Morning Lena. Our fast-food customers can't find people for the fry station, so I want a collaborative robot arm on its own stand, with a gripper, working beside a floor fryer. It picks up a basket, lifts it 250 mm out of the oil, shakes it, swings round and tips it into a tray. We'd sell 2,000 a year. Arm, gripper and stand together should cost us under €6,000 to build.

The handles sit 955 mm above the floor and up to 650 mm from the middle of the stand. Each handle has a block 42 mm wide with a 5 mm groove in either side, 28 mm between the groove floors and a tapered rib across each groove. Payload is 5 kg at the tool flange, gripper included, and the flange has to be ISO 9409-1-50-4-M6. A quarter turn with a full basket may take 1.5 s, and it must find a groove again within 0.5 mm. People work right next to it, so ISO/TS 15066 applies. If the power fails at standstill, the basket may sink 40 mm at most, and staff must be able to free the arm by hand. The foot has to fit a 300 x 300 mm patch of floor that we may drill, and the stand must end below the fryer's rim at 870 mm.

The cabinet we already have gives 48 V and a CAN bus; plan on 200 W in normal running. The arm must be IP54 and bear frying oil. Keep it under 27 kg without the stand, so two people can lift it on. Some customers will want a camera on the forearm, with 24 V and data. A technician should be able to swap a joint in the kitchen with hand tools. We machine and assemble, we have no welding shop, and any new tool has to pay for itself within two years.

## Design

**What the basket asks of the arm**

The 5 kg splits into about 1.2 kg of gripper and 3.8 kg of basket and food. The worst cases are the arm stretched out level, a quarter turn in 1.5 s, and a power cut with the basket in the air.

**1. Six axes on one post.** A gantry over the fryer needs feet outside the 300 mm patch. A four-axis SCARA fits the patch but cannot tip a basket. Six hinged axes do both.

**2. Link lengths from the raised basket.** With the gripper pointing down, axis 5 is 94 + 24 + 55 + 62 = 235 mm above the grip, so it rises to 955 + 250 + 235 = 1,440 mm. The shoulder axis is at 946 mm. Upper arm and forearm, 408 and 376 mm, then reach √(784² − 494²) = 609 mm sideways. The wrist adds 102.5 mm, and with the 121.5 mm side offset the basket is about 720 mm from the post's middle.

**3. Three joint sizes.** Stretched level with the gripper outward, the payload lies about 1.02 m out and gives 50 N m at the shoulder. The arm's own 12 kg beyond it (estimate), centred 0.58 m out, gives 68, so 118 N m in all. If the wrists used the shoulder's joint, three times 3.3 kg more at 0.82 m would add 80 N m and pass the rating. Six different joints would multiply the tools. So there are two large joints, one medium and three small.

| | Shoulder | Elbow | Wrist |
|---|---|---|---|
| Weight asks, N m | 118 | 54 | 13 |
| Joint rated / peak, N m | 130 / 200 | 64 / 107 | 14 / 34 |
| Gear average / peak, N m | 140 / 204 | 64 / 107 | 14 / 36 |
| Motor, N m | 2.4 | 1.25 | 0.42 |

At 101 to 1 and about 70% efficiency, the shoulder motor needs 130 / (101 × 0.7) = 1.8 N m. At full stretch the base turns roughly 14 kg m², its own geared rotor included. A quarter turn in 1.5 s needs at least 4 × 1.57 / 1.5² = 2.8 rad/s², which takes 39 N m.

**4. Strain wave gears, with encoders on the output.** A planetary gear with 3 arcminutes of backlash would lose 0.6 mm at 720 mm, more than the whole allowance. The gear's own crossed roller bearing carries the link. A 19-bit ring on the output resolves 0.012 mm at 1 m. A second encoder on the rotor lets the motor commutate from power-up.

**5. A pin brake with a slip clutch.** To hold 118 / 101 = 1.2 N m by friction alone, a coil would have to pull about 140 N off 30 mm linings. Here a spring of 2 N or less lifts a 4 mm pin, whose collar catches a four-armed plate, and a small solenoid pushes it clear. That saves cost six times over. The plate slips between linings: 2 × 0.32 × 228 N × 13.1 mm = 1.9 N m, or 193 N m at the shoulder, above the load and under the gear's peak. The solenoid's rod ends under the cap, whose three screws would ask for a tool. So each cap has a sealed push-button 1 mm above the raised rod, and a thumb on it frees the joint.

**6. Joints that twist together.** Screws driven from inside would mean emptying a joint to remove it. Instead, hexagon screws stand in each neck and pass through keyholes in the next flange. A 9° or 12° twist seats them, and an open spanner tightens them through a gap of 5 or 4.7 mm. Fourteen M4 at 3 N m give about 3.75 kN each; with friction 0.15 on a 98 mm circle they hold 386 N m. A radial M3 screw fixes the angle. A sliding ring covers the gap at a moving joint, pressed on by a rubber band. On links, a ribbed band closes it.

**7. Links from tube.** A cast upper arm would need a long die, and 1° of draft over 234 mm takes 4 mm off each side. A 90 x 7.5 mm tube with turned, bonded ends needs no die. At its bored end, 76 mm inside, 118 N m makes only about 3.4 MPa. A 5 mm dowel through each bond clocks the ends. The forearm tube is 70 x 5 mm.

**8. A stand without welding.** Four 90 mm strut profiles, 800 mm long, are screwed between 12 mm plates, so the top is at 824 mm. Unanchored it would tip: about 50 kg on half of 230 mm resists 56 N m, against 118. The 260 x 230 mm foot is therefore bolted to the floor.

**9. Fingers for a groove and for a hand.** The gripper is bought, with a brake that keeps its grip in a power cut. Its fingers are our own, bent from 4 mm stainless sheet for the 5 mm groove. They open to 50 mm and close to 26, so each has 1 mm in hand on the block. A notch keys on the rib. The lips end blunt in 30 x 3.2 mm: the gripper's full 140 N makes 146 N/cm², under the 190 allowed. For baskets it is set to 80 N.

**10. Wires inside, camera cable outside.** Power and CAN run from board to board through the hollow shafts in seven sections. Where a section crosses a joint it is held on both sides, so no twist reaches a terminal. The camera's cable runs in an outer conduit to a socket on the forearm, which stays capped until a camera is fitted.

**Making the pieces**

- Housings, base, elbow bend and carriers: A380, die-cast and milled. The housings alone come to 12,000 a year over three dies.
- Caps: PC-ABS, moulded. Sliding rings: acetal, moulded. Bands: moulded NBR.
- Output flanges, clamp rings and seal plates: C45, turned, then drilled or milled.
- Rotor shafts and brake pins: 42CrMo4, turned, hardened and ground.
- Link tubes and ends, output covers, tool ring, tool body and adapter: 6061, turned, then drilled or milled.
- Hollow shafts: 304 stainless, sawn and ground. Fingers: 304 sheet, laser-cut, bent and milled.
- Brake plates: cut spring steel. Thrust washers: stamped spring steel. Brake springs: coiled wire.
- Cap gaskets: die-cut foam. Wire bushings: moulded PA6. Circuit boards: FR4.
- Stand: sawn 6063 profile and milled 6061 plates.
- Bought: gears, motors, bearings, encoders, solenoids, release buttons, gripper, plugs and conduit fittings.

**Assembly and service**

1. From the front of a housing: stator, rotor shaft with its rear bearing, seal plate, gear, clamp ring, sliding ring, front bearing, output flange and hollow shaft.
2. From behind: brake pin, clutch, carrier, encoders and drive board. The motor, brake and encoder leads are plugged into the board's underside before it is screwed down.
3. Screw the stand together, bolt on the base, then twist on each joint and link in turn. The last bus section is plugged into the tool end before that is twisted on.
4. Plug the bus sections into the drive boards, close the caps, press in their release buttons, then mount gripper and conduit.
5. To swap a joint, take off the conduit where it is in the way, open the caps, cut the bus's cable ties and unplug it. Then remove the bands and radial screws, slide the rings back, loosen the hexagon screws and twist the joint out.

**Check against the brief**

- 5 kg: not shown yet. The shoulder needs 118 of 130 N m and the wrist 13 of 14, with estimated masses and the basket's weight at the grip. Baskets whose weight hangs farther out are to be tested, as the wrist has only 1 N m in hand: at its worst angle 1 / (3.8 × 9.81) = 0.027 m uses that up. The buyer must say where a full basket's weight lies; beyond that, the wrist needs a stronger gear or barred angles.
- 650 mm with a 250 mm lift: met, about 720 mm.
- Quarter turn in 1.5 s: missed at 720 mm with people near, as 0.5 m/s takes at least 1.57 × 0.72 / 0.5 = 2.3 s; the buyer must be asked whether that will do. Torque is ample for 1.5 s; to be tested with food in the basket.
- 0.5 mm: to be tested.
- Sinking: missed at full stretch. The pin may wait a quarter turn of the rotor, 0.9° at the joint. With the arm stretched level, shoulder, elbow and wrist together then drop about 30 mm of the 40. The clutches' slip as they stop the fall takes the shoulder's share from 16 to 16 × 193 / (193 − 0.7 × 118) = 28 mm, and the whole to about 48. With a basket the controller must keep within 720 mm and the gripper down or sideways, where levers of up to 1.5 m in all instead of 1.9, with less torque on the clutches, make about 16 + 11 + 2 + 5 = 34 mm. The pin's rise time adds to that, so it is to be tested.
- ISO/TS 15066: met at the finger lips by calculation, at the 80 N set of 140 N allowed, for a hand across their full width; a hand only partly between them and contact with the moving arm are to be tested. Missed in the quarter turn: the basket peaks at 2.8 × 0.75 × 0.72 = 1.5 m/s, where a chest allows 280 / √(12 × 25,000) = 0.5; the 12 kg are 40 × 17 / (40 + 17), for the chest against half the 24 kg arm plus the payload. A safety scanner must slow the arm near people and stop it before the hot basket touches them, which costs money and frying time. Its place beside the fryer, its fields, its supply and its safe link to the drives have to be worked out.
- Foot (260 x 230 mm on 300 x 300), stand height (824 mm under 870), tool flange (four M6 on 50 mm), 48 V and CAN: met.
- Camera on the forearm: missed with the present cabinet, which gives only 48 V and CAN. Cable and socket are there for 24 V at 0.8 A and one RS-485 pair, but the cabinet still needs a supply and a port for them. Data is to be tested with the customer's camera; RS-485 is too slow for uncompressed live video, so ask what it sends.
- Mass without the stand: not shown yet. The estimate, about 24 kg of arm and 1.2 kg of gripper against 27, leaves under a tenth, so the pieces must be weighed.
- IP54, frying oil and 200 W: to be tested.
- Joint swap with hand tools: met, with hex keys, 5.5 and 7 mm open spanners and cutters.
- Release by hand: met without tools, by the button in each cap. It goes down 1 + 2.5 = 3.5 mm. With the shoulder fully loaded and friction 0.15 at the plate and in the bushes, that takes about 2 × 0.15 × 118 / (101 × 0.03) + 2 = 14 N, and the button's own spring. Whether one person can hold the freed arm is to be tested.
- €6,000, and tools paid back in two years: not costed; quotes for parts and dies are needed before release. Shared joint sizes, the pin brake, tube links and stock profile serve it.

Weak spots still open: the clutches slip only 3 to 6% below the gears' peak, so friction scatter matters; each must be set to a measured slip torque, or get weaker springs and a new sinking sum. A release button held down during a power cut keeps its joint's brake open, so it needs a guard. There are no hard stops; software limits travel to ±175°, which a freed arm can pass, so stops must be added. On this stand the shoulder is held to −120° and +100°, or the upper arm and its conduit parts would meet the top plate's corners.

Not yet in the model that follows:

- The scanner, which holds up its release.
- Hard stops, button guards and the 720 mm limit, which do too.
- The cabinet's supply and port for the camera, likewise, unless the buyer agrees to start without it.

design.py (build123d, millimetres) builds the pieces and their assembly, and ends with product, the parts list, where each made piece names the folder of its shop programs. Its other words: bodies: what moves as one, the first standing still; joins: how the copies of a body hold; joints: a tree, each at 0 in the pose drawn; stops: copies that meet at the end of a range; couples: gears, screws, belts and cables; followers: pushed along until they touch; springs: their two ends; order: each copy with the way it comes from, and how far; show: about six seconds of the product at work; stands: false if it is held, hung or bolted down; mounted: what a wall, door or bench holds; yearly: how many are made in a year; spec: the ratings, loads, sizes and flows of such a product; drives: what moves each axis; tools: tool points with their payload; harnesses: wires and cables with their ends, holds and runs, cut to length. Part 1 of 4:

FILE: design.py
"""Six-axis collaborative arm for 5 kg, on its stand, with a gripper for frying baskets."""

import math
from collections import defaultdict
from dataclasses import dataclass
from functools import cache

from build123d import *


# ---------------------------------------------------------------- axes and pose
SHOULDER_HEIGHT = 122  # mounting face to axis 2
SHOULDER_OFFSET = 140.5  # axis 1 to the upper arm
UPPER_ARM = 408
ELBOW_OFFSET = 121.5  # upper arm back to the forearm
FOREARM = 376
WRIST_OFFSET = 102.5  # forearm to axis 5, and axis 4 to axis 6
TOOL_FACE = 94  # from axis 5
TRAVEL = 175  # of every axis, each way from the upright home pose
STAND_TRAVEL = (-120, 100)  # on this stand the controller holds axis 2 within these, so that tube, strap and conduit holder pass the top plate's corners by 15 mm
SHOULDER_LEAN = 49  # upper arm from upright, toward -x
ELBOW_FOLD = 109  # forearm from straight, toward +x

# ---------------------------------------------------------------- standard sizes and fits
PITCH = {2: 0.4, 2.5: 0.45, 3: 0.5, 4: 0.7, 5: 0.8, 6: 1, 8: 1.25}  # ISO 261
CLEAR = {2: 2.4, 2.5: 2.9, 3: 3.4, 4: 4.5, 5: 5.5, 6: 6.6, 8: 9}  # ISO 273
CAP_HEAD = {2: (3.8, 1.5), 2.5: (4.5, 2), 3: (5.5, 2.5), 4: (7, 3), 5: (8.5, 4), 6: (10, 5), 8: (13, 6)}  # ISO 4762: head, key
HEX_HEAD = {3: (5.5, 2), 4: (7, 2.8)}  # ISO 4017: across flats, height
HEX_WASHER = {3: (6, 0.6), 4: (8, 0.8)}  # ISO 10673 S, captive: diameter, thickness
SUNK_KEY = {2: 1.3, 2.5: 1.5, 3: 2, 4: 2.5, 8: 5}  # ISO 10642
SUNK_HEAD = 2.24  # ISO 10642: head diameter over thread
COUNTERBORE = {3: 5.8, 4: 7.4, 6: 11}
KEYHOLE = {3: 6.8, 4: 8.6}  # passes a hexagon head and its washer
SPANNER_GAP, CLAMP_RING = {3: 4.7, 4: 5}, {3: 4.4, 4: 5.8}  # an open spanner is 4 thick
CORD, CORD_GROOVE = 1, (1.3, 0.8)  # O-rings of the gear; width and depth of their grooves
FINE = 0.01  # bearing seats and ground shafts
DOWEL_FIT = 0.02  # a dowel's hole is so much smaller where it is pressed, and larger where it slides
SLIP = 0.04  # pilots, off the spigot
PLAY = 0.1  # spigots in milled recesses
BOND = 0.06  # bonded seats
TIGHT = 0.03  # press fits
LEAD = 0.5  # lead-in chamfers
STOCK = 0.5  # left on castings for machining
DRAFT = 1.5  # cores
SHELL_DRAFT = 1  # long walls of housings and caps
# Cap screws are of class 12.9 and hexagon screws 10.9; those of adapter, gripper and fingers, which stand over the food, are stainless A4-70
# All are set with thread locker, which also seals the holes into the gear's grease
# Only the caps' screws, whose plastic it would crack, come precoated instead. They are tightened to 0.12 N m over the patch's drag, at which a head bears with 14 MPa
# Hexagon screws are tightened to 1.3 N m (M3) and 3 N m (M4), at which their washers bear on a keyhole's edges with 155 MPa

# ---------------------------------------------------------------- common to all joints
RATIO = 101  # flexspline of 200 teeth held, circular spline of 202 turning
SPIGOT = 3  # an output flange enters its neck so far
CREASE = 1  # step from barrel to collar
RIM_SLANT = 15
BEAD, BEAD_WIDTH = 0.6, 3  # along the slanted rim
RING_WALL = 1.5  # sliding rings and bands
RING_PLAY, BAND_STRETCH = 0.7, 1.2  # on the diameter
BAND_SQUEEZE = 0.4  # a band is so much wider than its room
LINK_LAND, LINK_BAND_RIB, LINK_BAND_SQUEEZE = 2.5, 1, 0.08  # a link's band: its seat behind the spanner groove, its rib in that groove, and the share by which both are wider than their room
GASKET, GASKET_GAP = 2, 1.4  # closed-cell foam under each cap, free and squeezed
RIB = 1.8  # on the neck's face
RIB_PLACES = 12
SEAL_PLATE = 4  # as wide as its lip seal
POCKET_DEPTH, WEB, SLEEVE, BULKHEAD = 12, 4, 4, 4  # round the stator
BEARING_LIP = 1.5  # the rear bearing rests on it, and so takes the gear's thrust
WAVES, WAVE_TRAVEL = 4, 0.4  # washer before the front bearing, as fitted
COVER, COVER_BOSS, COVER_ANGLES = 2.5, 2, range(30, 360, 60)  # disc that carries the hollow shaft
FACE_GROOVE = 0.4  # in an output flange, inside its keyholes
PILOT = 3  # a circular spline enters its flange so far
BUSHING_WALL, BUSHING_LENGTH, BUSHING_FLANGE = 0.8, 3, 1
NOTCH_WIDTH, NOTCH_LENGTH, NOTCH_SCREW = 3.1, 7.5, 6  # positioning screw M3
SPOT_FACE = 0.3  # under its head
LUG, LUG_WIDTH, LUG_GROOVE, LUG_RELIEF = 4.5, 5.6, 5, 8  # lug on the rim that takes its thread; cutters beside it, and for its way in the flange
# Heights behind the bulkhead
STAR_AT, STAR_THICK, STAR_ARMS = 6, 1.5, 4  # brake plate
LINING, THRUST_WASHER, SHIM, CLUTCH_SPRINGS, CLUTCH_PLAY = 0.5, 1, 0.5, 4, 0.1  # its slip clutch
SPRINGS_TOP, HUB_AT = STAR_AT - LINING - THRUST_WASHER, STAR_AT + STAR_THICK + LINING + THRUST_WASHER
DISC_TOP, DISC_THICK = 12.5, 1.5  # rotor encoder
SHAFT_END = DISC_TOP + 1.5
CARRIER_AT, CARRIER_THICK, SKIRT, SKIRT_WALL = 15, 3, 2.5, 2.25
CARRIER_TOP = CARRIER_AT + CARRIER_THICK
SUPPORT_W, SUPPORT_FLANGE, SUPPORT_RACE = 4, (0.75, 0.8), 0.8  # the hollow shaft's bearing: width, its flange's height and width, its inner ring's wall
RING_AT, RING_HIGH = CARRIER_TOP + SUPPORT_FLANGE[1], 8.5  # output encoder
TUBE_END, TUBE_FLAT = CARRIER_TOP + 10, (0.3, 5.5)  # hollow shaft; depth and length of its flat
GROMMET = (7, 10, 1.5)  # in the board's middle: hole, diameter and thickness of its lips
CONE_GROMMET, CONE_NECK, CONE_SHANK = (13, 2.5), (5.6, 3), (0.4, 6)  # at the output of axis 6: diameter and length of its cone and its neck
TIE, TIE_HEAD = (2.5, 1), (4, 4.5, 3)  # cable tie round that neck: width, thickness
SPACER, BOARD = 15, 1.6
BOARD_AT = CARRIER_TOP + SPACER
BOARD_TOP = BOARD_AT + BOARD
POST_D = 7  # cast posts under the carrier
# Angles from the neck
POST_ANGLES = (60, 180, 300)
BRAKE_ANGLE, POWER_ANGLE, OUTPUT_READER_ANGLE, ROTOR_READER_ANGLE, ROTOR_SOCKET_ANGLE, MOTOR_ANGLE = 90, 122, 140, 208, 220, 270
READER = (6, 14, 4.5)  # radial, across, high
READER_HOLES, READER_NOSE, READER_GAP = 9.6, 4, 0.4
PIN_D, PIN_COLLAR, PIN_ROOT, PIN_STROKE, PIN_GAP = 4, (10, 2), 0.5, 2.5, 0.5  # brake pin, and its gap to the plate
PIN_BUSH = (5.5, 3)  # ISO 3547, one in the bulkhead and one in the carrier
COLLAR_AT = SPRING_FITTED = STAR_AT - PIN_GAP - PIN_COLLAR[1]  # drawn pushed under the plate, as while the arm runs
SPRING = (0.35, 5.8, 3, 10)  # wire, outside, coils, free length: 2 to 1.2 N, which lift 5 g by the plate's thickness in the 3 ms between two arms at full speed
SOLENOID, SOLENOID_HOLES = (15, 11.5), 11  # diameter, height
RELEASE_ROD, RELEASE_HOLE, RELEASE_TAIL = 2.5, 4, 1.5  # the plunger's tail stands so far through the board, where the cap's button frees the brake without power
CAP_WALL, CAP_RECESS, CAP_NOTCH, CAP_LIP, CAP_CROWN = 2, 4, 7.5, 2, 1
CAP_FACET = (28, 20)  # on both sides of a wrist's cap: from the axis, slope; they leave the release button a flat seat
BUTTON_HOLE, BUTTON_FLANGE, BUTTON_HIGH, BUTTON_PLUNGER, BUTTON_GAP = 11, 14, 5, 4, 1  # release button in each cap, and its gap to the raised rod


@dataclass(frozen=True)
class DiscSpring:
    """For preloading ball bearings. Pressed beyond half its cone, its force hardly changes with the stack's tolerances."""

    d: float
    bore: float
    thick: float
    cone: float
    fitted: float  # height of the pack


@dataclass(frozen=True)
class Circlip:
    """DIN 471."""

    thick: float
    groove: float
    back: float
    lug: float
    lug_width: float
    hole: float
    gap: float
    grams: float

    slot = property(lambda c: c.thick + 0.1)


@dataclass(frozen=True)
class Stack:
    """Shafts, brake, encoders and board. Shoulder and elbow share the large set."""

    name: str
    bearing: str
    journal: float
    bearing_d: float
    bearing_w: float
    wave: tuple  # thickness, width, and a force above the gear's thrust at peak torque
    tail: float
    tube_d: float
    tube_wall: float
    support: str
    support_d: float
    cam_seat: float
    seal_land: float
    seal_d: float
    cover_d: float
    cover_circle: float
    cover_screw: tuple
    pin_r: float
    lining_d: float
    arm: tuple  # of the brake plate: width at root and tip
    ring_r: float
    post_r: float
    cap_post: float
    motor_socket_r: float
    grommet_bore: float
    clutch: DiscSpring
    clip: Circlip

    tube_bore = property(lambda s: s.tube_d - 2 * s.tube_wall)
    tube_flat = property(lambda s: s.tube_d / 2 - TUBE_FLAT[0])
    shaft_bore = property(lambda s: s.tail - 3)
    wave_high = property(lambda s: s.wave[0] + WAVE_TRAVEL)
    tail_at = property(lambda s: SPRINGS_TOP - s.clutch.fitted - SHIM)
    tail_flat = property(lambda s: s.tail / 2 - 0.6)
    cam_flat = property(lambda s: s.cam_seat / 2 - 1)
    reader_r = property(lambda s: s.ring_r + READER_GAP + READER[0] / 2)
    board_r = property(lambda s: s.post_r + 5)
    skirt_r = property(lambda s: s.post_r + 3)  # the carrier centres on its posts here
    notch_r = property(lambda s: s.post_r - 2)  # floor of the cable notches
    tie_r = property(lambda s: s.notch_r - 3.5)  # post to which the bus is tied
    button_reach = property(lambda s: s.cap_post + CAP_WALL + CAP_RECESS - RELEASE_TAIL - PIN_STROKE - BUTTON_GAP)  # from the cap's face


SMALL = Stack("Small", "6802", journal=15, bearing_d=24, bearing_w=5, wave=(0.3, 2, 65), tail=14, tube_d=10, tube_wall=1, support="F6700", support_d=15, cam_seat=18, seal_land=20, seal_d=28,
              cover_d=36, cover_circle=29.5, cover_screw=(2, 6), pin_r=20.5, lining_d=20, arm=(3, 1.6), ring_r=10.5, post_r=27.5, cap_post=12, motor_socket_r=24, grommet_bore=3,
              clutch=DiscSpring(25.7, 14.3, 0.4, 0.5, 2.1), clip=Circlip(1, 13.4, 2.1, 3.5, 3.4, 1.7, 3.3, 0.65))
LARGE = Stack("Large", "6805", journal=25, bearing_d=37, bearing_w=7, wave=(0.5, 3, 200), tail=22, tube_d=17, tube_wall=1.5, support="F6703", support_d=23, cam_seat=28, seal_land=30, seal_d=40,
              cover_d=53, cover_circle=44, cover_screw=(3, 8), pin_r=30, lining_d=30, arm=(4.5, 2), ring_r=17, post_r=36, cap_post=15, motor_socket_r=27, grommet_bore=4,
              clutch=DiscSpring(34.6, 22.4, 0.5, 0.7, 2.5), clip=Circlip(1.2, 21, 2.8, 4.2, 4, 2, 3.6, 1.5))


@dataclass(frozen=True)
class Module:
    """One size of joint. Its frame: z along the axis toward the cap, x along the neck, the origin where the two meet."""

    name: str
    stack: Stack
    d: float  # collar and neck
    out: float  # to the output face
    seat: float  # to the neck's seat
    wall: float
    blend: float  # neck into barrel
    back: float  # to the bulkhead's rear face
    bevel: float  # of the cap
    screw: int  # thread of coupling and gear screws
    circle: float  # coupling screws
    places: int  # two opposite ones stay empty
    twist: float  # of the bayonet
    hub_d: float
    size: int  # strain wave gear
    gear_d: float
    gear_w: float  # outer ring of its crossed roller bearing
    hat: float  # flange of its flexspline
    gear_circle: float
    gear_screws: int
    gear_screw_length: int
    spline_d: float
    spline_circle: float
    spline_screw_length: int
    gear_grams: int
    stator_d: float  # frameless motor
    stator_l: float
    stator_bore: float
    winding: float
    rotor_bore: float
    motor_nm: float
    motor_grams: tuple
    rated: float  # at the joint, N m
    peak: float
    speed: float
    amps: float  # in a phase at the rated torque
    springs: tuple  # of the clutch: name, how many lie nested, newtons

    r = property(lambda m: m.d / 2)
    barrel_r = property(lambda m: m.r + CREASE)
    land_r = property(lambda m: m.r - RING_WALL)  # ring and band lie on this
    lug_r = property(lambda m: m.r - LUG)
    engaged = property(lambda m: m.screw + 2)  # a coupling screw's thread
    plate = property(lambda m: m.engaged - HEX_WASHER[m.screw][1])  # keyhole plate
    gap = property(lambda m: SPANNER_GAP[m.screw])
    clamp = property(lambda m: CLAMP_RING[m.screw])
    rib = property(lambda m: m.screw + 3.2)  # that takes a thread
    bolt_length = property(lambda m: 2 * m.engaged)
    rim = property(lambda m: m.seat + SPIGOT)
    flange_web = property(lambda m: COVER + m.stack.bearing_w)
    pitch_r = property(lambda m: m.size * 1.27)
    hat_cord = property(lambda m: m.spline_d + 7)  # bores of the O-rings
    spline_cord = property(lambda m: m.spline_circle - m.screw - 4)
    z_spline = property(lambda m: m.flange_web - m.out)
    z_cam = property(lambda m: m.z_spline + 1)
    cam_w = property(lambda m: round(0.4 * m.size))
    z_gear = property(lambda m: m.plate + m.gap + m.clamp - m.out)
    z_edge = property(lambda m: m.z_gear + 0.5)
    z_hat = property(lambda m: m.z_gear + m.gear_w)
    z_seat = property(lambda m: m.z_hat + m.hat + SEAL_PLATE)
    z_web = property(lambda m: m.z_seat + POCKET_DEPTH + WEB)
    z_stator = property(lambda m: m.z_seat + m.winding + 2)
    z_stator_end = property(lambda m: m.z_stator + m.stator_l)
    z_bearing = property(lambda m: m.back - BEARING_LIP - m.stack.bearing_w)
    z_rim = property(lambda m: m.r + m.blend + 1 - rise(m.barrel_r, RIM_SLANT))
    z_top = property(lambda m: m.back + BOARD_TOP + m.stack.cap_post + CAP_WALL + CAP_RECESS)
    winding_r = property(lambda m: m.stator_d / 2 - 2.2)
    tube_length = property(lambda m: m.out + COVER_BOSS + m.back + TUBE_END)
    bolt_angles = property(lambda m: [k * 360 / m.places for k in range(m.places) if k % (m.places // 2)])
    gear_angles = property(lambda m: [(k + 0.5) * 360 / m.gear_screws for k in range(m.gear_screws)])
    neck = property(lambda m: Plane((m.seat, 0, 0), x_dir=(0, 0, 1), z_dir=(1, 0, 0)))  # x toward the positioning screw
    rim_plane = property(lambda m: Plane(Location((0, 0, m.z_rim), (0, -RIM_SLANT, 0))))
    cap_plane = property(lambda m: m.rim_plane.offset(GASKET_GAP))
    window = property(lambda m: (round(0.36 * m.r), round(0.4 * m.r)))  # cable opening in the neck: width, length between centres
    lead_slot = property(lambda m: (8, min(m.winding_r - 1, m.stack.post_r - 4), m.stack.post_r + 1))  # for the motor leads: width, from, to


SHOULDER = Module("Shoulder", LARGE, d=114, out=78, seat=SHOULDER_OFFSET - 78, wall=4.5, blend=3, back=15, bevel=4,
                  screw=4, circle=98, places=16, twist=9, hub_d=88.5,
                  size=25, gear_d=110, gear_w=24, hat=3.5, gear_circle=102, gear_screws=12, gear_screw_length=40, spline_d=85, spline_circle=76, spline_screw_length=12, gear_grams=1440,
                  stator_d=85, stator_l=23, stator_bore=63, winding=5.5, rotor_bore=51, motor_nm=2.4, motor_grams=(290, 170, 191), rated=130, peak=200, speed=150, amps=9.7, springs=("Large", 2, 228))
ELBOW = Module("Elbow", LARGE, d=94, out=68, seat=ELBOW_OFFSET - 68, wall=3.8, blend=4, back=11.5, bevel=3.5,
               screw=3, circle=81, places=16, twist=9, hub_d=73.5,
               size=20, gear_d=90, gear_w=21, hat=3, gear_circle=84, gear_screws=12, gear_screw_length=35, spline_d=70, spline_circle=62, spline_screw_length=12, gear_grams=890,
               stator_d=70, stator_l=18, stator_bore=51, winding=5, rotor_bore=40, motor_nm=1.25, motor_grams=(161, 110, 113), rated=64, peak=107, speed=150, amps=6, springs=("Elbow", 1, 119))
WRIST = Module("Wrist", SMALL, d=75, out=60, seat=WRIST_OFFSET - 60, wall=3.4, blend=4, back=6, bevel=2.5,
               screw=3, circle=61, places=12, twist=12, hub_d=53.5,
               size=14, gear_d=70, gear_w=15, hat=2.5, gear_circle=64, gear_screws=8, gear_screw_length=30, spline_d=50, spline_circle=44, spline_screw_length=10, gear_grams=450,
               stator_d=50, stator_l=14, stator_bore=35, winding=4, rotor_bore=26, motor_nm=0.42, motor_grams=(69, 43, 49), rated=14, peak=34, speed=180, amps=2.1, springs=("Small", 1, 63))

# ---------------------------------------------------------------- links
UPPER_TUBE, FORE_TUBE = (90, 7.5), (70, 5)  # outside, wall
COLLAR, FLARE, SOCKET, SOCKET_CUT = 1, 16, 25, 0.5  # link end: length of its collar, its flare and its bonded spigot; the tube is bored by so much a side
LINK_DOWEL, LINK_DOWELS = 5, {UPPER_TUBE: (12, 180), FORE_TUBE: (10, 0)}  # across each bond: length, angle from the positioning screw
BEND_WALL, BEND_RIB, BEND_DRAFT = 3.5, 6, 0.75
BASE_D, BASE_FOOT, BASE_WAIST, BASE_WALL, BASE_DECK = 172, 7, 128, 5, 5
BASE_CIRCLE, BASE_BOLT, BASE_DOWEL, BASE_OPENING = 150, 8, 6, 60
BASE_SEAT = SHOULDER_HEIGHT - SHOULDER.out
BASE_TURN = 240  # where the socket points
BASE_SOCKET = (20, 1.5, 24, 66)  # thread, pitch, height, face of its pad
BASE_CLIP_AT = Vector(38, 10.5, 27.7)  # boss for the clip behind the socket

# ---------------------------------------------------------------- tool end and gripper
TOOL_RING, TOOL_RING_BORE = 7, 48  # thickness under its seat
TOOL_RING_PILOT, RING_DOWEL, RING_DOWEL_OUT = 2, (3, 8), 2.5  # they centre and clock it on the body
TOOL_LENGTH = TOOL_FACE - WRIST.out - TOOL_RING
TOOL_SCREW_CIRCLE = 63
TOOL_RING_ANGLES = [15 + 30 * k for k in range(12)]
TOOL_ROOM, TOOL_FLOOR = 54, 9
TOOL_SPIGOT, TOOL_RECESS, TOOL_CIRCLE, TOOL_THREAD, TOOL_DOWEL = (63, 6.5), (31.5, 6), 50, 6, 6  # ISO 9409-1-50-4-M6
TOOL_PORT = (10, 0.75, 17)  # thread, pitch, height over the tool face
TOOL_PORT_ANGLE = 105
TOOL_NOTCH_ANGLE = TOOL_PORT_ANGLE + 180  # the positioning screw lies opposite the socket
TOOL_SCREW_ANGLES = [TOOL_NOTCH_ANGLE + a for a in TOOL_RING_ANGLES]
TOOL_LEDGE, TOOL_SPACER = (41, 11.5), (4, 2)  # the board stands over this step on three nylon spacers
TOOL_BOARD_AT = TOOL_LEDGE[1] + TOOL_SPACER[1]
TOOL_BOARD_D, TOOL_BOARD_CIRCLE, TOOL_BOARD_ANGLES = 53, 47, (65, 200, 335)
ADAPTER_D, ADAPTER_THICK = 66, 24
ADAPTER_SPIGOT = 3.5  # it enters the tool flange's recess so far
GRIPPER = (62, 62, 55)  # across the jaws' way, along it, high
GRIPPER_HOLES, GRIPPER_PILOT = 40, (20, 3)
JAW, JAW_OPEN, JAW_STROKE = (32, 14, 18), 42, 12  # JAW_OPEN: to a jaw's outer face. Shut, the jaws stand 32 apart, more than the 25 of ISO 13854 for a finger
JAW_HOLES, JAW_HOLES_AT, JAW_THREAD, JAW_GAP = 16, 11, 10, 0.3
FINGER_WIDTH, FINGER_TOP, FINGER_DROP, FINGER_THICK, FINGER_RADIUS = 46, 1, 64, 4, 5  # top and drop: under the gripper
FINGER_SHOULDER = (7, 16)  # the blade narrows toward its top: each side, over a length
FINGER_LIP, FINGER_CORNER = 21, 3  # the lips open to 50 and close to 26, in the flared 5 mm grooves of the block on a basket's handle
LIP_EDGE, LIP_NOTCH, LIP_SLANT = 0.4, (10, 4), 30  # the notch keys on a rib across the groove
# A lip ends blunt, in 30 x 3.2 mm: on a hand the gripper's full 140 N make 146 N/cm2, where ISO/TS 15066 allows 190. For the baskets it is set to 80 N

# ---------------------------------------------------------------- stand and conduit
TOP_PLATE = (200, 200, 12)
FOOT_PLATE, FOOT_HOLES, ANCHOR_HOLE = (260, 230, 12), (228, 198), 13
PROFILE, PROFILE_PITCH, PROFILE_GAP = 90, 45, 10  # strut profile with 10 mm slots
PROFILE_LENGTH = 800  # brings the base up to just under the rim of a floor fryer
STAND = FOOT_PLATE[2] + PROFILE_LENGTH + TOP_PLATE[2]
CONDUIT_BORE, CONDUIT_D = 14, 19.7
THIN_CONDUIT_BORE, THIN_CONDUIT_D = 5, 7.5
UPPER_HOLDER, FORE_HOLDER = (37, 0), (52, 35)  # tube's skin to the conduit's axis, swivel
HOLDER_WIDTH, UPPER_HOLDERS_AT, FORE_HOLDER_AT = 30, (124, 295), 212
STRAP_WIDTH, STRAP_THICK = 12, 0.8

UP = (Align.CENTER, Align.CENTER, Align.MIN)
DOWN = (Align.CENTER, Align.CENTER, Align.MAX)
QUARTERS = (45, 135, 225, 315)


# ================================================================ features
def rise(length, angle):
    return length * math.tan(math.radians(angle))


def polar(r, angle, z=0):
    return Vector(r * math.cos(math.radians(angle)), r * math.sin(math.radians(angle)), z)


def around(r, angles, z=0):
    """Places on a circle, each with its x pointing outward."""
    return [Rot(0, 0, a) * Pos(r, 0, z) for a in angles]


def facing_down(places):
    return [p * Rot(180, 0, 0) for p in places]


def half_section(points):
    """The face to revolve about z, through (r, z); (r, z, radius) is reached by an arc."""
    with BuildSketch(Plane.XZ) as section:
        with BuildLine():
            for a, b in zip(points, [*points[1:], points[0]]):
                RadiusArc(a[:2], b[:2], b[2]) if len(b) == 3 else Line(a[:2], b)
        make_face()
    return section.sketch


def ring_outline(inner, outer, low, high, edge=0):
    """A ring's section between two radii, with chamfered corners."""
    if not edge:
        return [(inner, low), (outer, low), (outer, high), (inner, high)]
    return [(inner + edge, low), (outer - edge, low), (outer, low + edge), (outer, high - edge), (outer - edge, high), (inner + edge, high), (inner, high - edge), (inner, low + edge)]


def revolved(points):
    with BuildPart() as solid:
        revolve(half_section(points), Axis.Z)
    return solid.part


def bore(d, depth):
    """A hole down from each of the builder's places."""
    Cylinder(d / 2, depth, align=DOWN, mode=Mode.SUBTRACT)


def thread_depth(size, engaged):
    return engaged + 2 * PITCH[size]


def drill_depth(size, engaged):
    return engaged + 3.6 * PITCH[size]


def tapped(size, engaged):
    """A blind thread for a screw that enters so far."""
    bore(size, thread_depth(size, engaged))
    bore(size - PITCH[size], drill_depth(size, engaged))


def reamed(d, depth):
    """A blind hole for a dowel."""
    bore(d, depth)
    bore(round(d) - 0.2, depth + 1)


def countersunk(size, depth):
    bore(CLEAR[size], depth)
    Cone(0, SUNK_HEAD * size / 2, SUNK_HEAD * size / 2, align=DOWN, mode=Mode.SUBTRACT)


def arc(r, start, end):
    return Edge.make_three_point_arc(polar(r, start), polar(r, (start + end) / 2), polar(r, end))


def pilot_groove(m):
    """Radius, start and end of the groove that forms a seat's pilot and leaves its lug standing."""
    r = (m.gear_d - LUG_GROOVE) / 2
    start = math.degrees((LUG_WIDTH + LUG_GROOVE) / 2 / r)
    return r, start, 360 - start


def lug_way(m):
    """Radius, start and end of the cut in a flange through which the lug twists."""
    r = m.lug_r - 0.2 + LUG_RELIEF / 2
    beyond = math.degrees(LUG_WIDTH / 2 / r)
    return r, -beyond, m.twist + beyond


def tip_room(m):
    """The two centres of the slot behind the lug, in which the positioning screw's tip lies free."""
    return [(m.lug_r - LUG_GROOVE / 2 + 0.1, side * LUG_GROOVE / 2) for side in (-1, 1)]


@cache
def coupling_recess(m):
    r, top = m.gear_d / 2, SPIGOT + 2
    with BuildPart(mode=Mode.PRIVATE) as recess:
        revolve(half_section([(0, 0), (m.lug_r, 0), (m.lug_r, SPIGOT), (r - LEAD, SPIGOT), (r, SPIGOT - LEAD), (r + LEAD, SPIGOT), (m.r + 1, SPIGOT), (m.r + 1, top), (0, top)]), Axis.Z)
        with BuildSketch():
            SlotArc(arc(*pilot_groove(m)), LUG_GROOVE)
        extrude(amount=top)
        with BuildSketch(Plane.XY.offset(top)):
            SlotCenterPoint((tip_room(m)[0][0], 0), tip_room(m)[0], LUG_GROOVE)
        extrude(amount=-top - NOTCH_WIDTH / 2)
    return recess.part


def coupling_seat(m, plane):
    """Recess, threads and positioning hole that take a keyhole flange; the plane is the seat."""
    add(plane * coupling_recess(m), mode=Mode.SUBTRACT)
    with Locations([plane.location * p for p in around(m.circle / 2, m.bolt_angles)]):
        tapped(m.screw, m.engaged)
    positioning_hole(m, plane)


def positioning_place(m):
    return Location((m.r - SPOT_FACE, 0, 0), (0, 90, 0))


def positioning_hole(m, plane):
    with Locations(plane.location * positioning_place(m)):
        Cylinder(COUNTERBORE[3] / 2, 12, align=UP, mode=Mode.SUBTRACT)
        tapped(3, NOTCH_SCREW)


def sector(inner, outer, start, end, rib_start, rib_end, corner):
    """A pocket between two radii and two radial ribs of the given widths."""
    near = lambda r: start + math.degrees(math.asin(rib_start / 2 / r))
    far = lambda r: end - math.degrees(math.asin(rib_end / 2 / r))
    with BuildSketch() as pocket:
        with BuildLine():
            for r in (inner, outer):
                CenterArc((0, 0), r, near(r), far(r) - near(r))
            for side in (near, far):
                Line(polar(inner, side(inner)), polar(outer, side(outer)))
        make_face()
        fillet(pocket.vertices(), corner)
    return pocket.face()


def tapered(face, height, angle=DRAFT):
    """A core that stands on a face at z = 0 and narrows away from it."""
    way = math.copysign(1, height)
    with BuildPart() as core:
        extrude(face, abs(height), dir=(0, 0, way))
        draft([f for f in core.faces() if abs(f.normal_at().Z) < 0.5], Plane.XY, way * angle)
    return core.part


# ================================================================ joint housing
def room_r(m, z):
    """Inside radius of the barrel behind its web."""
    return m.barrel_r - m.wall + rise(z - m.z_web, SHELL_DRAFT)


@cache
def housing_skin(m):
    """Barrel and neck as cast, with the blend, the collar's curved crease and the bead along the slanted rim."""
    front, reach = m.z_edge - STOCK, m.barrel_r + 1
    with BuildPart() as skin:
        Cylinder(m.barrel_r, 2 * m.d, rotation=(0, 0, 180))
        with BuildSketch(Plane((0, 0, 0), x_dir=(0, 0, -1), z_dir=(1, 0, 0))):
            Circle(m.r)
        extrude(amount=m.rim + STOCK)
        fillet([e for e in skin.edges() if e.geom_type not in (GeomType.LINE, GeomType.CIRCLE)], m.blend)
        with BuildPart(mode=Mode.SUBTRACT):
            with BuildSketch(Plane.XZ):
                with BuildLine():
                    crease = ThreePointArc((-reach, m.z_edge + 1), (0, 0.66 * m.z_edge), (reach, -m.r - m.blend - 1.5))
                    Polyline(crease @ 1, (reach, -m.d), (-reach, -m.d), crease @ 0)
                make_face()
            extrude(amount=reach, both=True)
            Cylinder(m.r, 3 * m.d, rotation=(0, 0, 180), mode=Mode.SUBTRACT)
        with BuildPart():
            Cylinder(m.barrel_r + BEAD, 2 * m.d, rotation=(0, 0, 180))
            split(bisect_by=m.rim_plane.offset(-BEAD_WIDTH))
        split(bisect_by=m.rim_plane, keep=Keep.BOTTOM)
        split(bisect_by=Plane.XY.offset(front))
    return skin.part


@cache
def front_core(m):
    """The rooms of gear, stator and rear bearing, and the pockets between the gear's screw bosses."""
    s, front, seat, shoulder, floor = m.stack, m.z_edge - 2, m.z_seat - STOCK, m.z_stator_end - STOCK, m.back - BULKHEAD
    gear, stator, bearing = m.gear_d / 2 - STOCK / 2, m.stator_d / 2 - STOCK / 2, s.bearing_d / 2 - STOCK / 2
    winding, lip, boss = m.winding_r + 1, m.back - BEARING_LIP - STOCK, s.bearing_d / 2 + 3
    with BuildPart() as core:
        revolve(half_section([(0, front), (gear, front), (gear - rise(seat - front, DRAFT), seat), (stator, seat), (stator - rise(shoulder - seat, DRAFT), shoulder),
                              (winding, shoulder), (winding - rise(floor - shoulder, DRAFT), floor - 1.5), (winding - 2, floor),
                              (boss + 1, floor), (boss, m.z_bearing), (bearing, m.z_bearing), (bearing - 0.4, lip),
                              (s.bearing_d / 2 - 2, lip), (s.bearing_d / 2 - 2.2, m.back + 1), (0, m.back + 1)]), Axis.Z)
        half = 180 / m.gear_screws
        pocket = sector(m.stator_d / 2 + 3.2, m.gear_d / 2 - 1.2, -half, half, m.rib, m.rib, 1.5)
        with Locations(around(0, [2 * half * k for k in range(m.gear_screws)], seat - 0.5)):
            add(tapered(pocket, POCKET_DEPTH + STOCK + 0.5, DRAFT))
    return core.part


@cache
def rear_core(m):
    """The room behind and round the motor's cup, less the three posts for the carrier."""
    top, cup = m.d, m.stator_d / 2 + SLEEVE
    cup_top = cup - rise(m.back - m.z_web, DRAFT)
    with BuildPart() as core:
        revolve(half_section([(0, m.back), (cup_top, m.back), (cup, m.z_web), (room_r(m, m.z_web), m.z_web), (room_r(m, top), top), (0, top)]), Axis.Z)
        fillet(core.edges().filter_by(GeomType.CIRCLE).group_by(Axis.Z)[0], 1.5)
        tall = m.back + CARRIER_AT + STOCK - m.z_web + 1
        with Locations(around(m.stack.post_r, POST_ANGLES, m.z_web - 1)):
            Cone(POST_D / 2 + rise(tall, SHELL_DRAFT), POST_D / 2, tall, align=UP, mode=Mode.SUBTRACT)
    return core.part


@cache
def neck_core(m):
    """The pockets between the rings and ribs of the neck's face. Their floor is the barrel."""
    middle, inner, boss = round(0.66 * m.r), round(0.3 * m.r), m.rib
    step, rib_step = 360 / m.places, 360 / RIB_PLACES
    spoke = lambda start: tapered(sector(inner + RIB / 2, middle - RIB / 2, start, rib_step, RIB, RIB, 1.5), -0.7 * m.r)
    outer_pocket = tapered(sector(middle + RIB / 2, m.gear_d / 2 - 1, 0, step, boss, boss, 1.8), -0.9 * m.r, SHELL_DRAFT)
    centre = revolved([(0, 0), (0, -15), (inner - RIB / 2 - 0.6, -15), (inner - RIB / 2, 0)])
    pockets = [centre, spoke(-rib_step), *(Rot(0, 0, k * rib_step) * spoke(0) for k in range(1, RIB_PLACES - 1)), *(Rot(0, 0, k * step) * outer_pocket for k in range(m.places))]
    with BuildPart() as core:
        add([on_barrel(m, m.neck.offset(SPIGOT + STOCK + 0.5) * pocket) for pocket in pockets])
    return core.part


def on_barrel(m, pocket):
    """Ends a pocket on the plane that touches the barrel under it."""
    normal = polar(1, math.degrees(math.asin(pocket.center().Y / m.barrel_r)))
    return pocket.solid().split(Plane(normal * m.barrel_r, z_dir=normal))


@cache
def housing_casting(m):
    with BuildPart() as casting:
        add(housing_skin(m))
        for core in (front_core, rear_core, neck_core):
            add(core(m), mode=Mode.SUBTRACT)
    return casting.part


def gear_screw_seat(m):
    return m.z_gear - m.clamp + m.screw + 0.2


def gear_screw_engaged(m):
    return gear_screw_seat(m) + m.gear_screw_length - m.z_seat


def pin_place(s, z):
    return around(s.pin_r, [BRAKE_ANGLE], z)[0]


SPACER_STUD, POST_STUD = 8, 6


@cache
def make_housing(m):
    s, gear, stator, bearing = m.stack, m.gear_d / 2, (m.stator_d + BOND) / 2, m.stack.bearing_d / 2
    with BuildPart() as housing:
        add(housing_casting(m))
        # from the front, in line: edge, gear seat, stator bore, rear bearing seat
        revolve(half_section([(0, m.z_edge - 2), (m.r + 1, m.z_edge - 2), (m.r + 1, m.z_edge), (gear + LEAD, m.z_edge), (gear, m.z_edge + LEAD), (gear, m.z_seat),
                              (stator + LEAD, m.z_seat), (stator, m.z_seat + LEAD), (stator, m.z_stator_end), (bearing + LEAD, m.z_stator_end), (bearing + LEAD, m.z_bearing),
                              (bearing, m.z_bearing + LEAD), (bearing, m.back - BEARING_LIP), (0, m.back - BEARING_LIP)]), Axis.Z, mode=Mode.SUBTRACT)
        with Locations(facing_down(around(m.gear_circle / 2, m.gear_angles, m.z_seat))):
            tapped(m.screw, gear_screw_engaged(m))
        # from behind: post tops with the carrier's pilot, seat of the brake pin's bush, slot for the motor leads
        top = m.back + CARRIER_AT
        revolve(half_section([(0, top), (s.skirt_r - SLIP, top), (s.skirt_r - SLIP, top - SKIRT - 0.3), (s.skirt_r + 1.5, top - SKIRT - 0.3), (s.skirt_r + 1.5, top + 2), (0, top + 2)]), Axis.Z, mode=Mode.SUBTRACT)
        with Locations(around(s.post_r, POST_ANGLES, top)):
            tapped(3, SPACER_STUD - CARRIER_THICK)
        with Locations(pin_place(s, m.back)):
            bore(PIN_BUSH[0], BULKHEAD + 1.5)
        width, inner, outer = m.lead_slot
        with BuildSketch(Plane.XY.offset(m.back + 1)):
            SlotCenterPoint(polar((inner + outer) / 2, MOTOR_ANGLE), polar(outer, MOTOR_ANGLE), width)
        extrude(amount=m.z_stator_end + m.winding - m.back - 2, mode=Mode.SUBTRACT)
        # the neck: coupling seat and cable opening
        coupling_seat(m, m.neck)
        width, length = m.window
        with BuildSketch(m.neck):
            SlotCenterPoint((length / 2, 0), (0, 0), width)
        extrude(amount=-window_depth(m), mode=Mode.SUBTRACT)
    return housing.part


def window_depth(m):
    return m.seat - m.barrel_r + m.wall + 1.5


# ================================================================ cap
def cap_inside_r(m, z):
    low = m.z_rim - rise(m.barrel_r, RIM_SLANT) - CAP_LIP
    return room_r(m, low) - 1.3 - rise(z - low, SHELL_DRAFT)


def cap_notch(m, grown):
    """A screw's recess, hanging from z = 0. It runs out through the wall, so that no water stands on the screw."""
    reach = m.barrel_r - m.stack.post_r
    with BuildSketch() as notch:
        SlotCenterPoint((reach / 2, 0), (0, 0), CAP_NOTCH + 2 * grown)
    return tapered(notch.face(), -CAP_RECESS - grown, 3)


@cache
def make_cap(m):
    top, wall = m.z_top, CAP_WALL
    shoulder = top - CAP_CROWN - m.bevel
    side = cap_inside_r(m, shoulder) + wall
    crown = side - m.bevel - 1.5
    posts = around(m.stack.post_r, POST_ANGLES, top)
    facets = [Plane(p * Rot(0, CAP_FACET[1], 0)) for p in around(CAP_FACET[0], (90, 270), top) if m is WRIST]
    with BuildPart() as cap:
        revolve(half_section([(0, 0), (cap_inside_r(m, 0) + wall, 0), (side, shoulder), (side - m.bevel, top - CAP_CROWN), (crown, top - CAP_CROWN), (crown - CAP_CROWN, top), (0, top)]), Axis.Z)
        fillet(cap.edges().filter_by(GeomType.CIRCLE).filter_by_position(Axis.Z, shoulder - 0.1, shoulder + 0.1), 2)
        for facet in facets:
            split(bisect_by=facet, keep=Keep.BOTTOM)
        with BuildPart() as bead:
            Cone(m.barrel_r + BEAD + rise(m.z_rim, SHELL_DRAFT), m.barrel_r + BEAD - rise(top - m.z_rim, SHELL_DRAFT), top, align=UP)
            split(bisect_by=m.rim_plane.offset(GASKET_GAP + wall), keep=Keep.BOTTOM)
            fillet(bead.faces().sort_by(Axis.Z)[-1].edges(), 1.8)
        split(bisect_by=m.cap_plane)
        with BuildPart():  # lip that enters the housing
            Cone(room_r(m, 0) - 0.2, room_r(m, top) - 0.2, top, align=UP)
            split(bisect_by=m.cap_plane, keep=Keep.BOTTOM)
            split(bisect_by=m.rim_plane.offset(-CAP_LIP))
        with Locations(posts):
            add(cap_notch(m, 0), mode=Mode.SUBTRACT)
        with BuildPart(mode=Mode.SUBTRACT):
            ceiling = top - wall - CAP_CROWN / 2
            revolve(half_section([(0, 0), (cap_inside_r(m, 0), 0), (side - wall, shoulder - 1), (side - wall - (ceiling - shoulder + 1), ceiling), (0, ceiling)]), Axis.Z)
            for facet in facets:
                split(bisect_by=facet.offset(-wall), keep=Keep.BOTTOM)
            with Locations(posts):
                add(cap_notch(m, wall), mode=Mode.SUBTRACT)
        with Locations(posts):
            bore(CLEAR[3], CAP_RECESS + wall)
        with Locations(pin_place(m.stack, top)):
            bore(BUTTON_HOLE, 2 * wall)
    return cap.part


@cache
def make_cap_gasket(m):
    """Lies on the slanted rim, round the cap's lip. Drawn at its free thickness"""
    slant = math.cos(math.radians(RIM_SLANT))
    outer, inner = m.barrel_r, room_r(m, m.z_rim) + 0.1
    with BuildPart() as gasket:
        with BuildSketch():
            Ellipse(outer / slant, outer)
            Ellipse(inner / slant, inner, mode=Mode.SUBTRACT)
        extrude(amount=GASKET)
    return gasket.part


# ================================================================ output side
def keyhole_plate_outline(m):
    """From the coupling face out over spigot and rim, and back in to the hub."""
    spigot = (m.gear_d - PLAY) / 2
    return [(spigot - LEAD, 0), (spigot, LEAD), (spigot, SPIGOT + 0.2), (m.land_r, SPIGOT + 0.2), (m.land_r, m.plate), (m.hub_d / 2, m.plate)]


def keyholes(m):
    """Bayonet openings, the notch for the positioning screw and the way for its lug, in a plate that lies on z = 0."""
    with BuildPart() as cuts:
        with BuildSketch():
            for a in m.bolt_angles:
                SlotArc(arc(m.circle / 2, a, a + m.twist), CLEAR[m.screw])
            with Locations(around(m.circle / 2, [a + m.twist for a in m.bolt_angles])):
                Circle(KEYHOLE[m.screw] / 2)
        extrude(amount=m.plate)
        with BuildSketch():
            SlotCenterPoint((m.r, 0), (m.r - NOTCH_LENGTH, 0), NOTCH_WIDTH)
        extrude(amount=NOTCH_WIDTH / 2)
        with BuildSketch():
            SlotArc(arc(*lug_way(m)), LUG_RELIEF)
        extrude(amount=SPIGOT + 0.2)
    return cuts.part


def flange_outline(m):
    s, web, spline = m.stack, m.flange_web, (m.spline_d + SLIP) / 2
    return [(s.cover_d / 2 + 0.3, 0), *keyhole_plate_outline(m), (m.hub_d / 2, web + PILOT), (spline + LEAD, web + PILOT), (spline, web + PILOT - LEAD), (spline, web),
            (s.bearing_d / 2 + 0.3, web), (s.bearing_d / 2, web - 0.3), (s.bearing_d / 2, COVER), (s.cover_d / 2, COVER), (s.cover_d / 2, 0.3)]


def face_groove_r(m):
    return (m.spline_circle + COUNTERBORE[m.screw] + m.circle - KEYHOLE[m.screw]) / 4


@cache
def make_output_flange(m):
    groove = face_groove_r(m)
    with BuildPart() as flange:
        revolve(half_section(flange_outline(m)), Axis.Z)
        revolve(half_section([(groove - FACE_GROOVE, 0), (groove + FACE_GROOVE, 0), (groove, FACE_GROOVE)]), Axis.Z, mode=Mode.SUBTRACT)
        add(keyholes(m), mode=Mode.SUBTRACT)
        with Locations(facing_down(around(m.spline_circle / 2, m.gear_angles))):
            bore(CLEAR[m.screw], m.flange_web)
            bore(COUNTERBORE[m.screw], m.screw + 0.2)
        with Locations(facing_down(around(m.stack.cover_circle / 2, COVER_ANGLES))):
            bore(m.stack.cover_screw[0], m.flange_web)
    return flange.part


def clamp_ring_outline(m):
    return ring_outline(m.hub_d / 2 + 0.5, m.land_r, 0, m.clamp, 0.3)


@cache
def make_clamp_ring(m):
    """Sinks the gear's screws, and carries band and sliding ring."""
    with BuildPart() as ring:
        revolve(half_section(clamp_ring_outline(m)), Axis.Z)
        with Locations(facing_down(around(m.gear_circle / 2, m.gear_angles))):
            bore(CLEAR[m.screw], m.clamp)
            bore(COUNTERBORE[m.screw], m.screw + 0.2)
    return ring.part


def seal_plate_outline(m):
    return ring_outline(m.stack.seal_d / 2, (m.gear_d - PLAY) / 2, 0, SEAL_PLATE, 0.4)


@cache
def make_seal_plate(m):
    """Keeps the gear's grease from the motor"""
    with BuildPart() as plate:
        revolve(half_section(seal_plate_outline(m)), Axis.Z)
        with Locations(around(m.gear_circle / 2, m.gear_angles, SEAL_PLATE)):
            bore(CLEAR[m.screw], SEAL_PLATE)
    return plate.part


def cover_outline(s):
    tube, rim, recess, floor = (s.tube_d + BOND) / 2, (s.cover_d - SLIP) / 2, s.bearing_d / 2, COVER - s.wave_high
    return [(tube, -COVER_BOSS), (tube + 1.5, -COVER_BOSS), (tube + 2.5, 0), (rim, 0), (rim, COVER - LEAD), (rim - LEAD, COVER), (recess + 1, COVER), (recess + 0.3, floor), (tube + 0.3, floor), (tube, floor - 0.3)]


@cache
def make_output_cover(s):
    """Carries the hollow shaft. The wave washer in its recess presses the rotor back against the housing's lip."""
    with BuildPart() as cover:
        revolve(half_section(cover_outline(s)), Axis.Z)
        with Locations(facing_down(around(s.cover_circle / 2, COVER_ANGLES))):
            countersunk(s.cover_screw[0], COVER)
    return cover.part


@cache
def make_hollow_shaft(m):
    """Ground for its bearing and its encoder ring, whose set screw bears on the flat"""
    with BuildPart() as tube:
        Cylinder((m.stack.tube_d - FINE) / 2, m.tube_length, align=UP)
        Hole(m.stack.tube_bore / 2)
        flat(m.stack.tube_flat, m.tube_length - TUBE_FLAT[1], m.tube_length)
    return tube.part


def bushing_outline(s):
    shank, inner, end = (s.tube_bore - 0.2) / 2, s.tube_bore / 2 - BUSHING_WALL, BUSHING_LENGTH
    return [(inner + 0.4, -BUSHING_FLANGE), (s.tube_d / 2, -BUSHING_FLANGE), (s.tube_d / 2, 0), (shank, 0), (shank, end - 0.3), (shank - 0.2, end), (inner, end), (inner, 0.4 - BUSHING_FLANGE)]


@cache
def make_wire_bushing(s):
    with BuildPart() as bushing:
        revolve(half_section(bushing_outline(s)), Axis.Z)
    return bushing.part


def sliding_ring_width(m):
    return m.clamp + m.z_edge - m.z_gear


def band_width(m):
    return m.plate + m.gap - SPIGOT + BAND_SQUEEZE


@cache
def make_sliding_ring(m):
    """The joint's face seal: the band presses it on the rim that turns. Pushed back onto the clamp ring, it bares the whole gap for the spanner."""
    with BuildPart() as ring:
        revolve(half_section(band_outline(m.land_r + RING_PLAY / 2, m.r + RING_PLAY / 2, sliding_ring_width(m))), Axis.Z)
    return ring.part


def band_outline(inner, outer, width):
    """A thin moulded ring, parted at z = 0."""
    lean = rise(width, 0.6)
    return [(inner, 0), (outer, 0), (outer - lean, width), (inner + lean, width)]


@cache
def make_joint_band(m):
    """Drawn as moulded: smaller than the land onto which it is stretched, and wider than the room between housing and sliding ring."""
    with BuildPart() as band:
        revolve(half_section(ring_outline(m.land_r - BAND_STRETCH / 2, m.r, 0, band_width(m), 0.3)), Axis.Z)
    return band.part


def link_shoulder(m):
    return m.plate + m.gap + LINK_LAND


@cache
def make_link_band(m):
    """Drawn as moulded, over the coupling face. It is stretched onto a land on each side of the spanner groove and squeezed between the neck's rim and the link's shoulder.
    Its rib is wedged into the groove, which keeps it in place and stiffens it there."""
    seat, rib, edge = m.land_r - BAND_STRETCH / 2, m.land_r - BAND_STRETCH / 2 - LINK_BAND_RIB, 0.3
    free = lambda low, high: (low - LINK_BAND_SQUEEZE * (high - low) / 2, high + LINK_BAND_SQUEEZE * (high - low) / 2)
    (low, high), (rib_low, rib_high) = free(SPIGOT, link_shoulder(m)), free(m.plate, m.plate + m.gap)
    with BuildPart() as band:
        revolve(half_section(ring_outline(seat, m.r, low, high, edge)), Axis.Z)
        revolve(half_section(ring_outline(rib, m.land_r, rib_low, rib_high, edge)), Axis.Z)
    return band.part


# ================================================================ rotor, brake and carrier
def rotor_shaft_outline(m):
    s = m.stack
    inner, journal, cam, seal, rotor, tail = s.shaft_bore / 2, (s.journal + FINE) / 2, (s.cam_seat + TIGHT) / 2, s.seal_land / 2, (m.rotor_bore - BOND) / 2, (s.tail - SLIP) / 2
    front, end, cam_end, magnets, magnets_end = COVER - m.out, m.back + SHAFT_END, m.z_cam + m.cam_w, m.z_stator - 2, m.z_stator_end + 2
    return [(inner, front), (journal - LEAD, front), (journal, front + LEAD), (journal, m.z_spline), (cam - LEAD, m.z_spline), (cam, m.z_spline + LEAD), (cam, cam_end),
            (seal - 0.4, cam_end), (seal, cam_end + 1.5), (seal, magnets), (rotor - LEAD, magnets), (rotor, magnets + LEAD), (rotor, magnets_end),
            (rotor + 1.5, magnets_end), (rotor + 1.5, magnets_end + 1.5), (journal + 1.2, magnets_end + 1.5), (journal + 1.2, m.z_bearing), (journal, m.z_bearing),
            (journal, m.back + s.tail_at), (tail, m.back + s.tail_at), (tail, end - 0.3), (tail - 0.3, end), (inner, end)]


def flat(at, low, high, mode=Mode.SUBTRACT):
    """A shaft's flat, on its +x side."""
    with Locations((at, 0, low)):
        Box(2, 14, high - low, align=(Align.MIN, Align.CENTER, Align.MIN), mode=mode)


@cache
def make_rotor_shaft(m):
    """Flats drive the wave generator in front, and the thrust washers and the encoder disc behind"""
    with BuildPart() as shaft:
        revolve(half_section(rotor_shaft_outline(m)), Axis.Z)
        flat(m.stack.cam_flat, m.z_spline, m.z_cam + m.cam_w)
        flat(m.stack.tail_flat, m.back + SPRINGS_TOP - 0.5, m.back + SHAFT_END)
        revolve(half_section(ring_outline(m.stack.clip.groove / 2, m.stack.tail, m.back + DISC_TOP - m.stack.clip.slot, m.back + DISC_TOP)), Axis.Z, mode=Mode.SUBTRACT)  # DIN 471
    return shaft.part


def flatted_hole(d, at):
    with BuildSketch() as hole:
        Circle(d / 2)
        with Locations((at, 0)):
            Rectangle(d, d, align=(Align.MIN, Align.CENTER), mode=Mode.SUBTRACT)
    return hole.sketch


@cache
def make_brake_plate(s):
    """The pin's collar rises between two of its arms, which are light and tapered so that they take the blow as springs.
    Between its linings it slips at 1.9 (shoulder), 1 (elbow) and 0.35 N m (wrist): above the loaded arm's weight, and under the gear's peak"""
    hub, tip = s.lining_d / 2, s.pin_r - PIN_D / 2 - PIN_GAP
    with BuildPart() as star:
        with BuildSketch() as outline:
            Circle(hub)
            with PolarLocations(0, STAR_ARMS, start_angle=BRAKE_ANGLE + 180 / STAR_ARMS):
                Polygon((hub - 1, -s.arm[0] / 2), (tip, -s.arm[1] / 2), (tip, s.arm[1] / 2), (hub - 1, s.arm[0] / 2), align=None)
            fillet(outline.vertices().filter_by(lambda v: abs(Vector(v).length - hub) < 0.01 and abs(v.Y) > 0.01), s.arm[0])
            fillet(outline.vertices().filter_by(lambda v: Vector(v).length > tip), 0.6)
            Circle(s.tail / 2 + CLUTCH_PLAY, mode=Mode.SUBTRACT)
        extrude(amount=STAR_THICK)
    return star.part


@cache
def make_thrust_washer(s):
    """Turns with the shaft, so that only the linings slip"""
    with BuildPart() as washer:
        Cylinder(s.lining_d / 2, THRUST_WASHER, align=UP)
        extrude(flatted_hole(s.tail + 2 * CLUTCH_PLAY, s.tail_flat + CLUTCH_PLAY), THRUST_WASHER, mode=Mode.SUBTRACT)
    return washer.part


def brake_pin_outline():
    pin, collar, low, top = (PIN_D - SLIP) / 2, PIN_COLLAR[0] / 2, -PIN_BUSH[1] - PIN_STROKE, COLLAR_AT + PIN_COLLAR[1]
    return [(0, low), (pin - 0.3, low), (pin, low + 0.3), (pin, COLLAR_AT - PIN_ROOT), (pin + PIN_ROOT, COLLAR_AT, PIN_ROOT), (collar, COLLAR_AT),
            (collar, top), (pin + PIN_ROOT, top), (pin, top + PIN_ROOT, PIN_ROOT), (pin, CARRIER_TOP - 0.3), (pin - 0.3, CARRIER_TOP), (0, CARRIER_TOP)]


@cache
def make_brake_pin():
    """Runs in a bush at each end, so that housing and carrier take the blow. The solenoid only pushes on its top"""
    with BuildPart() as pin:
        revolve(half_section(brake_pin_outline()), Axis.Z)
    return pin.part


@cache
def make_brake_spring():
    with BuildPart() as spring:
        Cylinder(SPRING[1] / 2, SPRING_FITTED, align=UP)
        Hole(SPRING[1] / 2 - SPRING[0])
    return spring.part


def reader_places(s, z=0):
    return around(s.reader_r, (OUTPUT_READER_ANGLE, ROTOR_READER_ANGLE), z)


def reader_screws(s, z=0):
    return [p * Pos(0, side * READER_HOLES / 2) for p in reader_places(s, z) for side in (-1, 1)]


def solenoid_screws(place):
    return facing_down([place * Pos(0, side * SOLENOID_HOLES / 2) for side in (-1, 1)])

CABLE_NOTCH, TIE_POST = 14, 10


@cache
def carrier_notches(s):
    top = CARRIER_THICK + STOCK
    with BuildPart() as notches:
        with BuildSketch(mode=Mode.PRIVATE) as notch:
            RectangleRounded(20, CABLE_NOTCH, 3, align=(Align.MIN, Align.CENTER))
        with Locations(around(s.notch_r, (0, MOTOR_ANGLE), top)):
            add(tapered(notch.face(), -top - SKIRT - 1, 3))
    return notches.part


@cache
def carrier_casting(s):
    """A dish, parted at its underside, with notches for the bus and the motor leads."""
    inner, outer, top = s.skirt_r - STOCK / 2, s.skirt_r + SKIRT_WALL, CARRIER_THICK + STOCK
    with BuildPart() as casting:
        revolve(half_section([(s.support_d / 2 - STOCK, -STOCK), (inner - 0.25, -STOCK), (inner, -SKIRT), (outer, -SKIRT), (outer - 0.3, top), ((s.support_d - STOCK) / 2, top)]), Axis.Z)
        add(carrier_notches(s), mode=Mode.SUBTRACT)
    return casting.part


@cache
def make_carrier(s):
    with BuildPart() as carrier:
        add(carrier_casting(s))
        split(bisect_by=Plane.XY.offset(CARRIER_THICK), keep=Keep.BOTTOM)
        bore(2 * s.skirt_r, SKIRT)
        Hole((s.support_d - FINE) / 2)
        for places, d in ((around(s.post_r, POST_ANGLES, CARRIER_THICK), CLEAR[3]), (pin_place(s, CARRIER_THICK), PIN_BUSH[0]), (solenoid_screws(pin_place(s, 0)), CLEAR[2]),
                          (reader_screws(s, CARRIER_THICK), 2), (reader_places(s, CARRIER_THICK)[1:], READER_NOSE + 0.5), (around(s.tie_r, [0], CARRIER_THICK), 3)):
            with Locations(places):
                bore(d, CARRIER_THICK)
    return carrier.part


def drive_sockets(s):
    """The mouth of each socket, and the way it faces. J1 to J4 are on top, the others underneath."""
    edge = s.board_r - 8
    return {"J1": (polar(s.post_r - 6, POWER_ANGLE), POWER_ANGLE + 180), "J3": (Vector(6.4, 22), 270),  # power and bus, to the hollow shaft
            "J2": (Vector(s.notch_r - 7.5, 4.2), 0), "J4": (Vector(s.notch_r - 6, -4.2), 0),  # power and bus, to the neck
            "J5": (polar(s.motor_socket_r, MOTOR_ANGLE), MOTOR_ANGLE), "J6": (Vector(-2.5, s.pin_r + 6.5), 180),
            "J7": (polar(edge, OUTPUT_READER_ANGLE), OUTPUT_READER_ANGLE), "J8": (polar(edge, ROTOR_SOCKET_ANGLE), ROTOR_SOCKET_ANGLE)}


@cache
def make_drive_board(s):
    with BuildPart() as board:
        with BuildSketch():
            Circle(s.board_r)
            Circle(GROMMET[0] / 2, mode=Mode.SUBTRACT)
            with Locations(pin_place(s, 0)):
                Circle(RELEASE_HOLE / 2, mode=Mode.SUBTRACT)
            with Locations((s.notch_r + 1, 0)):
                RectangleRounded(20, CABLE_NOTCH + 6, 2, align=(Align.MIN, Align.CENTER), mode=Mode.SUBTRACT)
            with Locations(around(s.post_r, POST_ANGLES)):
                Circle(1.6, mode=Mode.SUBTRACT)
        extrude(amount=BOARD)
    return board.part


# ================================================================ base and links
def base_r(z):
    """Outside radius of the base's bell."""
    neck_from = BASE_SEAT - 12
    return SHOULDER.r + rise(BASE_SEAT + SPIGOT - z, SHELL_DRAFT) if z >= neck_from else base_r(neck_from) + (BASE_WAIST / 2 - base_r(neck_from)) * (neck_from - z) / (neck_from - BASE_FOOT)


@cache
def base_casting():
    """A bell on a round foot, open below. The socket's pad is on +x."""
    m, top, deck = SHOULDER, BASE_SEAT + SPIGOT + STOCK, BASE_SEAT - BASE_DECK
    recess = m.gear_d / 2 - STOCK
    with BuildPart() as casting:
        revolve(half_section([(BASE_WAIST / 2 - BASE_WALL + 2, -STOCK), (BASE_D / 2, -STOCK), (BASE_D / 2 - 0.3, BASE_FOOT - 2.5), (BASE_D / 2 - 2.3, BASE_FOOT - 0.5), (BASE_WAIST / 2 + 3, BASE_FOOT - 0.5),
                              (base_r(BASE_FOOT + 3), BASE_FOOT + 3, 5), (base_r(BASE_SEAT - 12), BASE_SEAT - 12), (base_r(top), top), (recess, top), (recess - 0.3, BASE_SEAT + STOCK),
                              (BASE_OPENING / 2, BASE_SEAT + STOCK), (BASE_OPENING / 2 + 0.4, deck), (base_r(deck) - BASE_WALL - 2, deck), (base_r(deck) - BASE_WALL, deck - 2),
                              (base_r(BASE_SEAT - 12) - BASE_WALL + 0.2, BASE_SEAT - 13)]), Axis.Z)
        with BuildSketch(mode=Mode.PRIVATE) as boss:
            SlotCenterPoint((1, 0), (0, 0), 2 * m.screw + 1)
        with Locations(around(m.circle / 2, m.bolt_angles, deck + 1)):
            add(tapered(boss.face(), -7, 3))
        with Locations((m.r - 7, 0, BASE_SEAT - 1)):  # lug for the positioning screw
            add(tapered(boss.face(), top - BASE_SEAT + 1, 3))
        with Locations(BASE_CLIP_AT):
            Cone(4, 4.5, deck + 1 - BASE_CLIP_AT.Z, align=UP)
        thread, _, height, face = BASE_SOCKET
        with BuildPart():  # the socket's hood
            with BuildSketch(mode=Mode.PRIVATE) as hood:
                RectangleRounded(36, thread + 14, 4, align=(Align.MAX, Align.CENTER))
            with Locations((face + STOCK + 1, 0, 1)):
                add(tapered(hood.face(), height + 15, DRAFT))
            revolve(half_section([(0, 0), (BASE_WAIST / 2 - 2, 0), (m.r - 2, BASE_SEAT - 12), (m.r - 2, top), (0, top)]), Axis.Z, mode=Mode.SUBTRACT)
        with BuildSketch(mode=Mode.PRIVATE) as niche:
            RectangleRounded(14, thread + 5, 2, align=(Align.MAX, Align.CENTER))
        with Locations((face - BASE_WALL, 0, -1)):
            add(tapered(niche.face(), height + 13, DRAFT), mode=Mode.SUBTRACT)
    return casting.part


BASE_CLAMPED = BASE_FOOT - 1  # under the spot faces
BASE_PAD_D, BASE_CLIP_ENGAGED = 28, 7.5
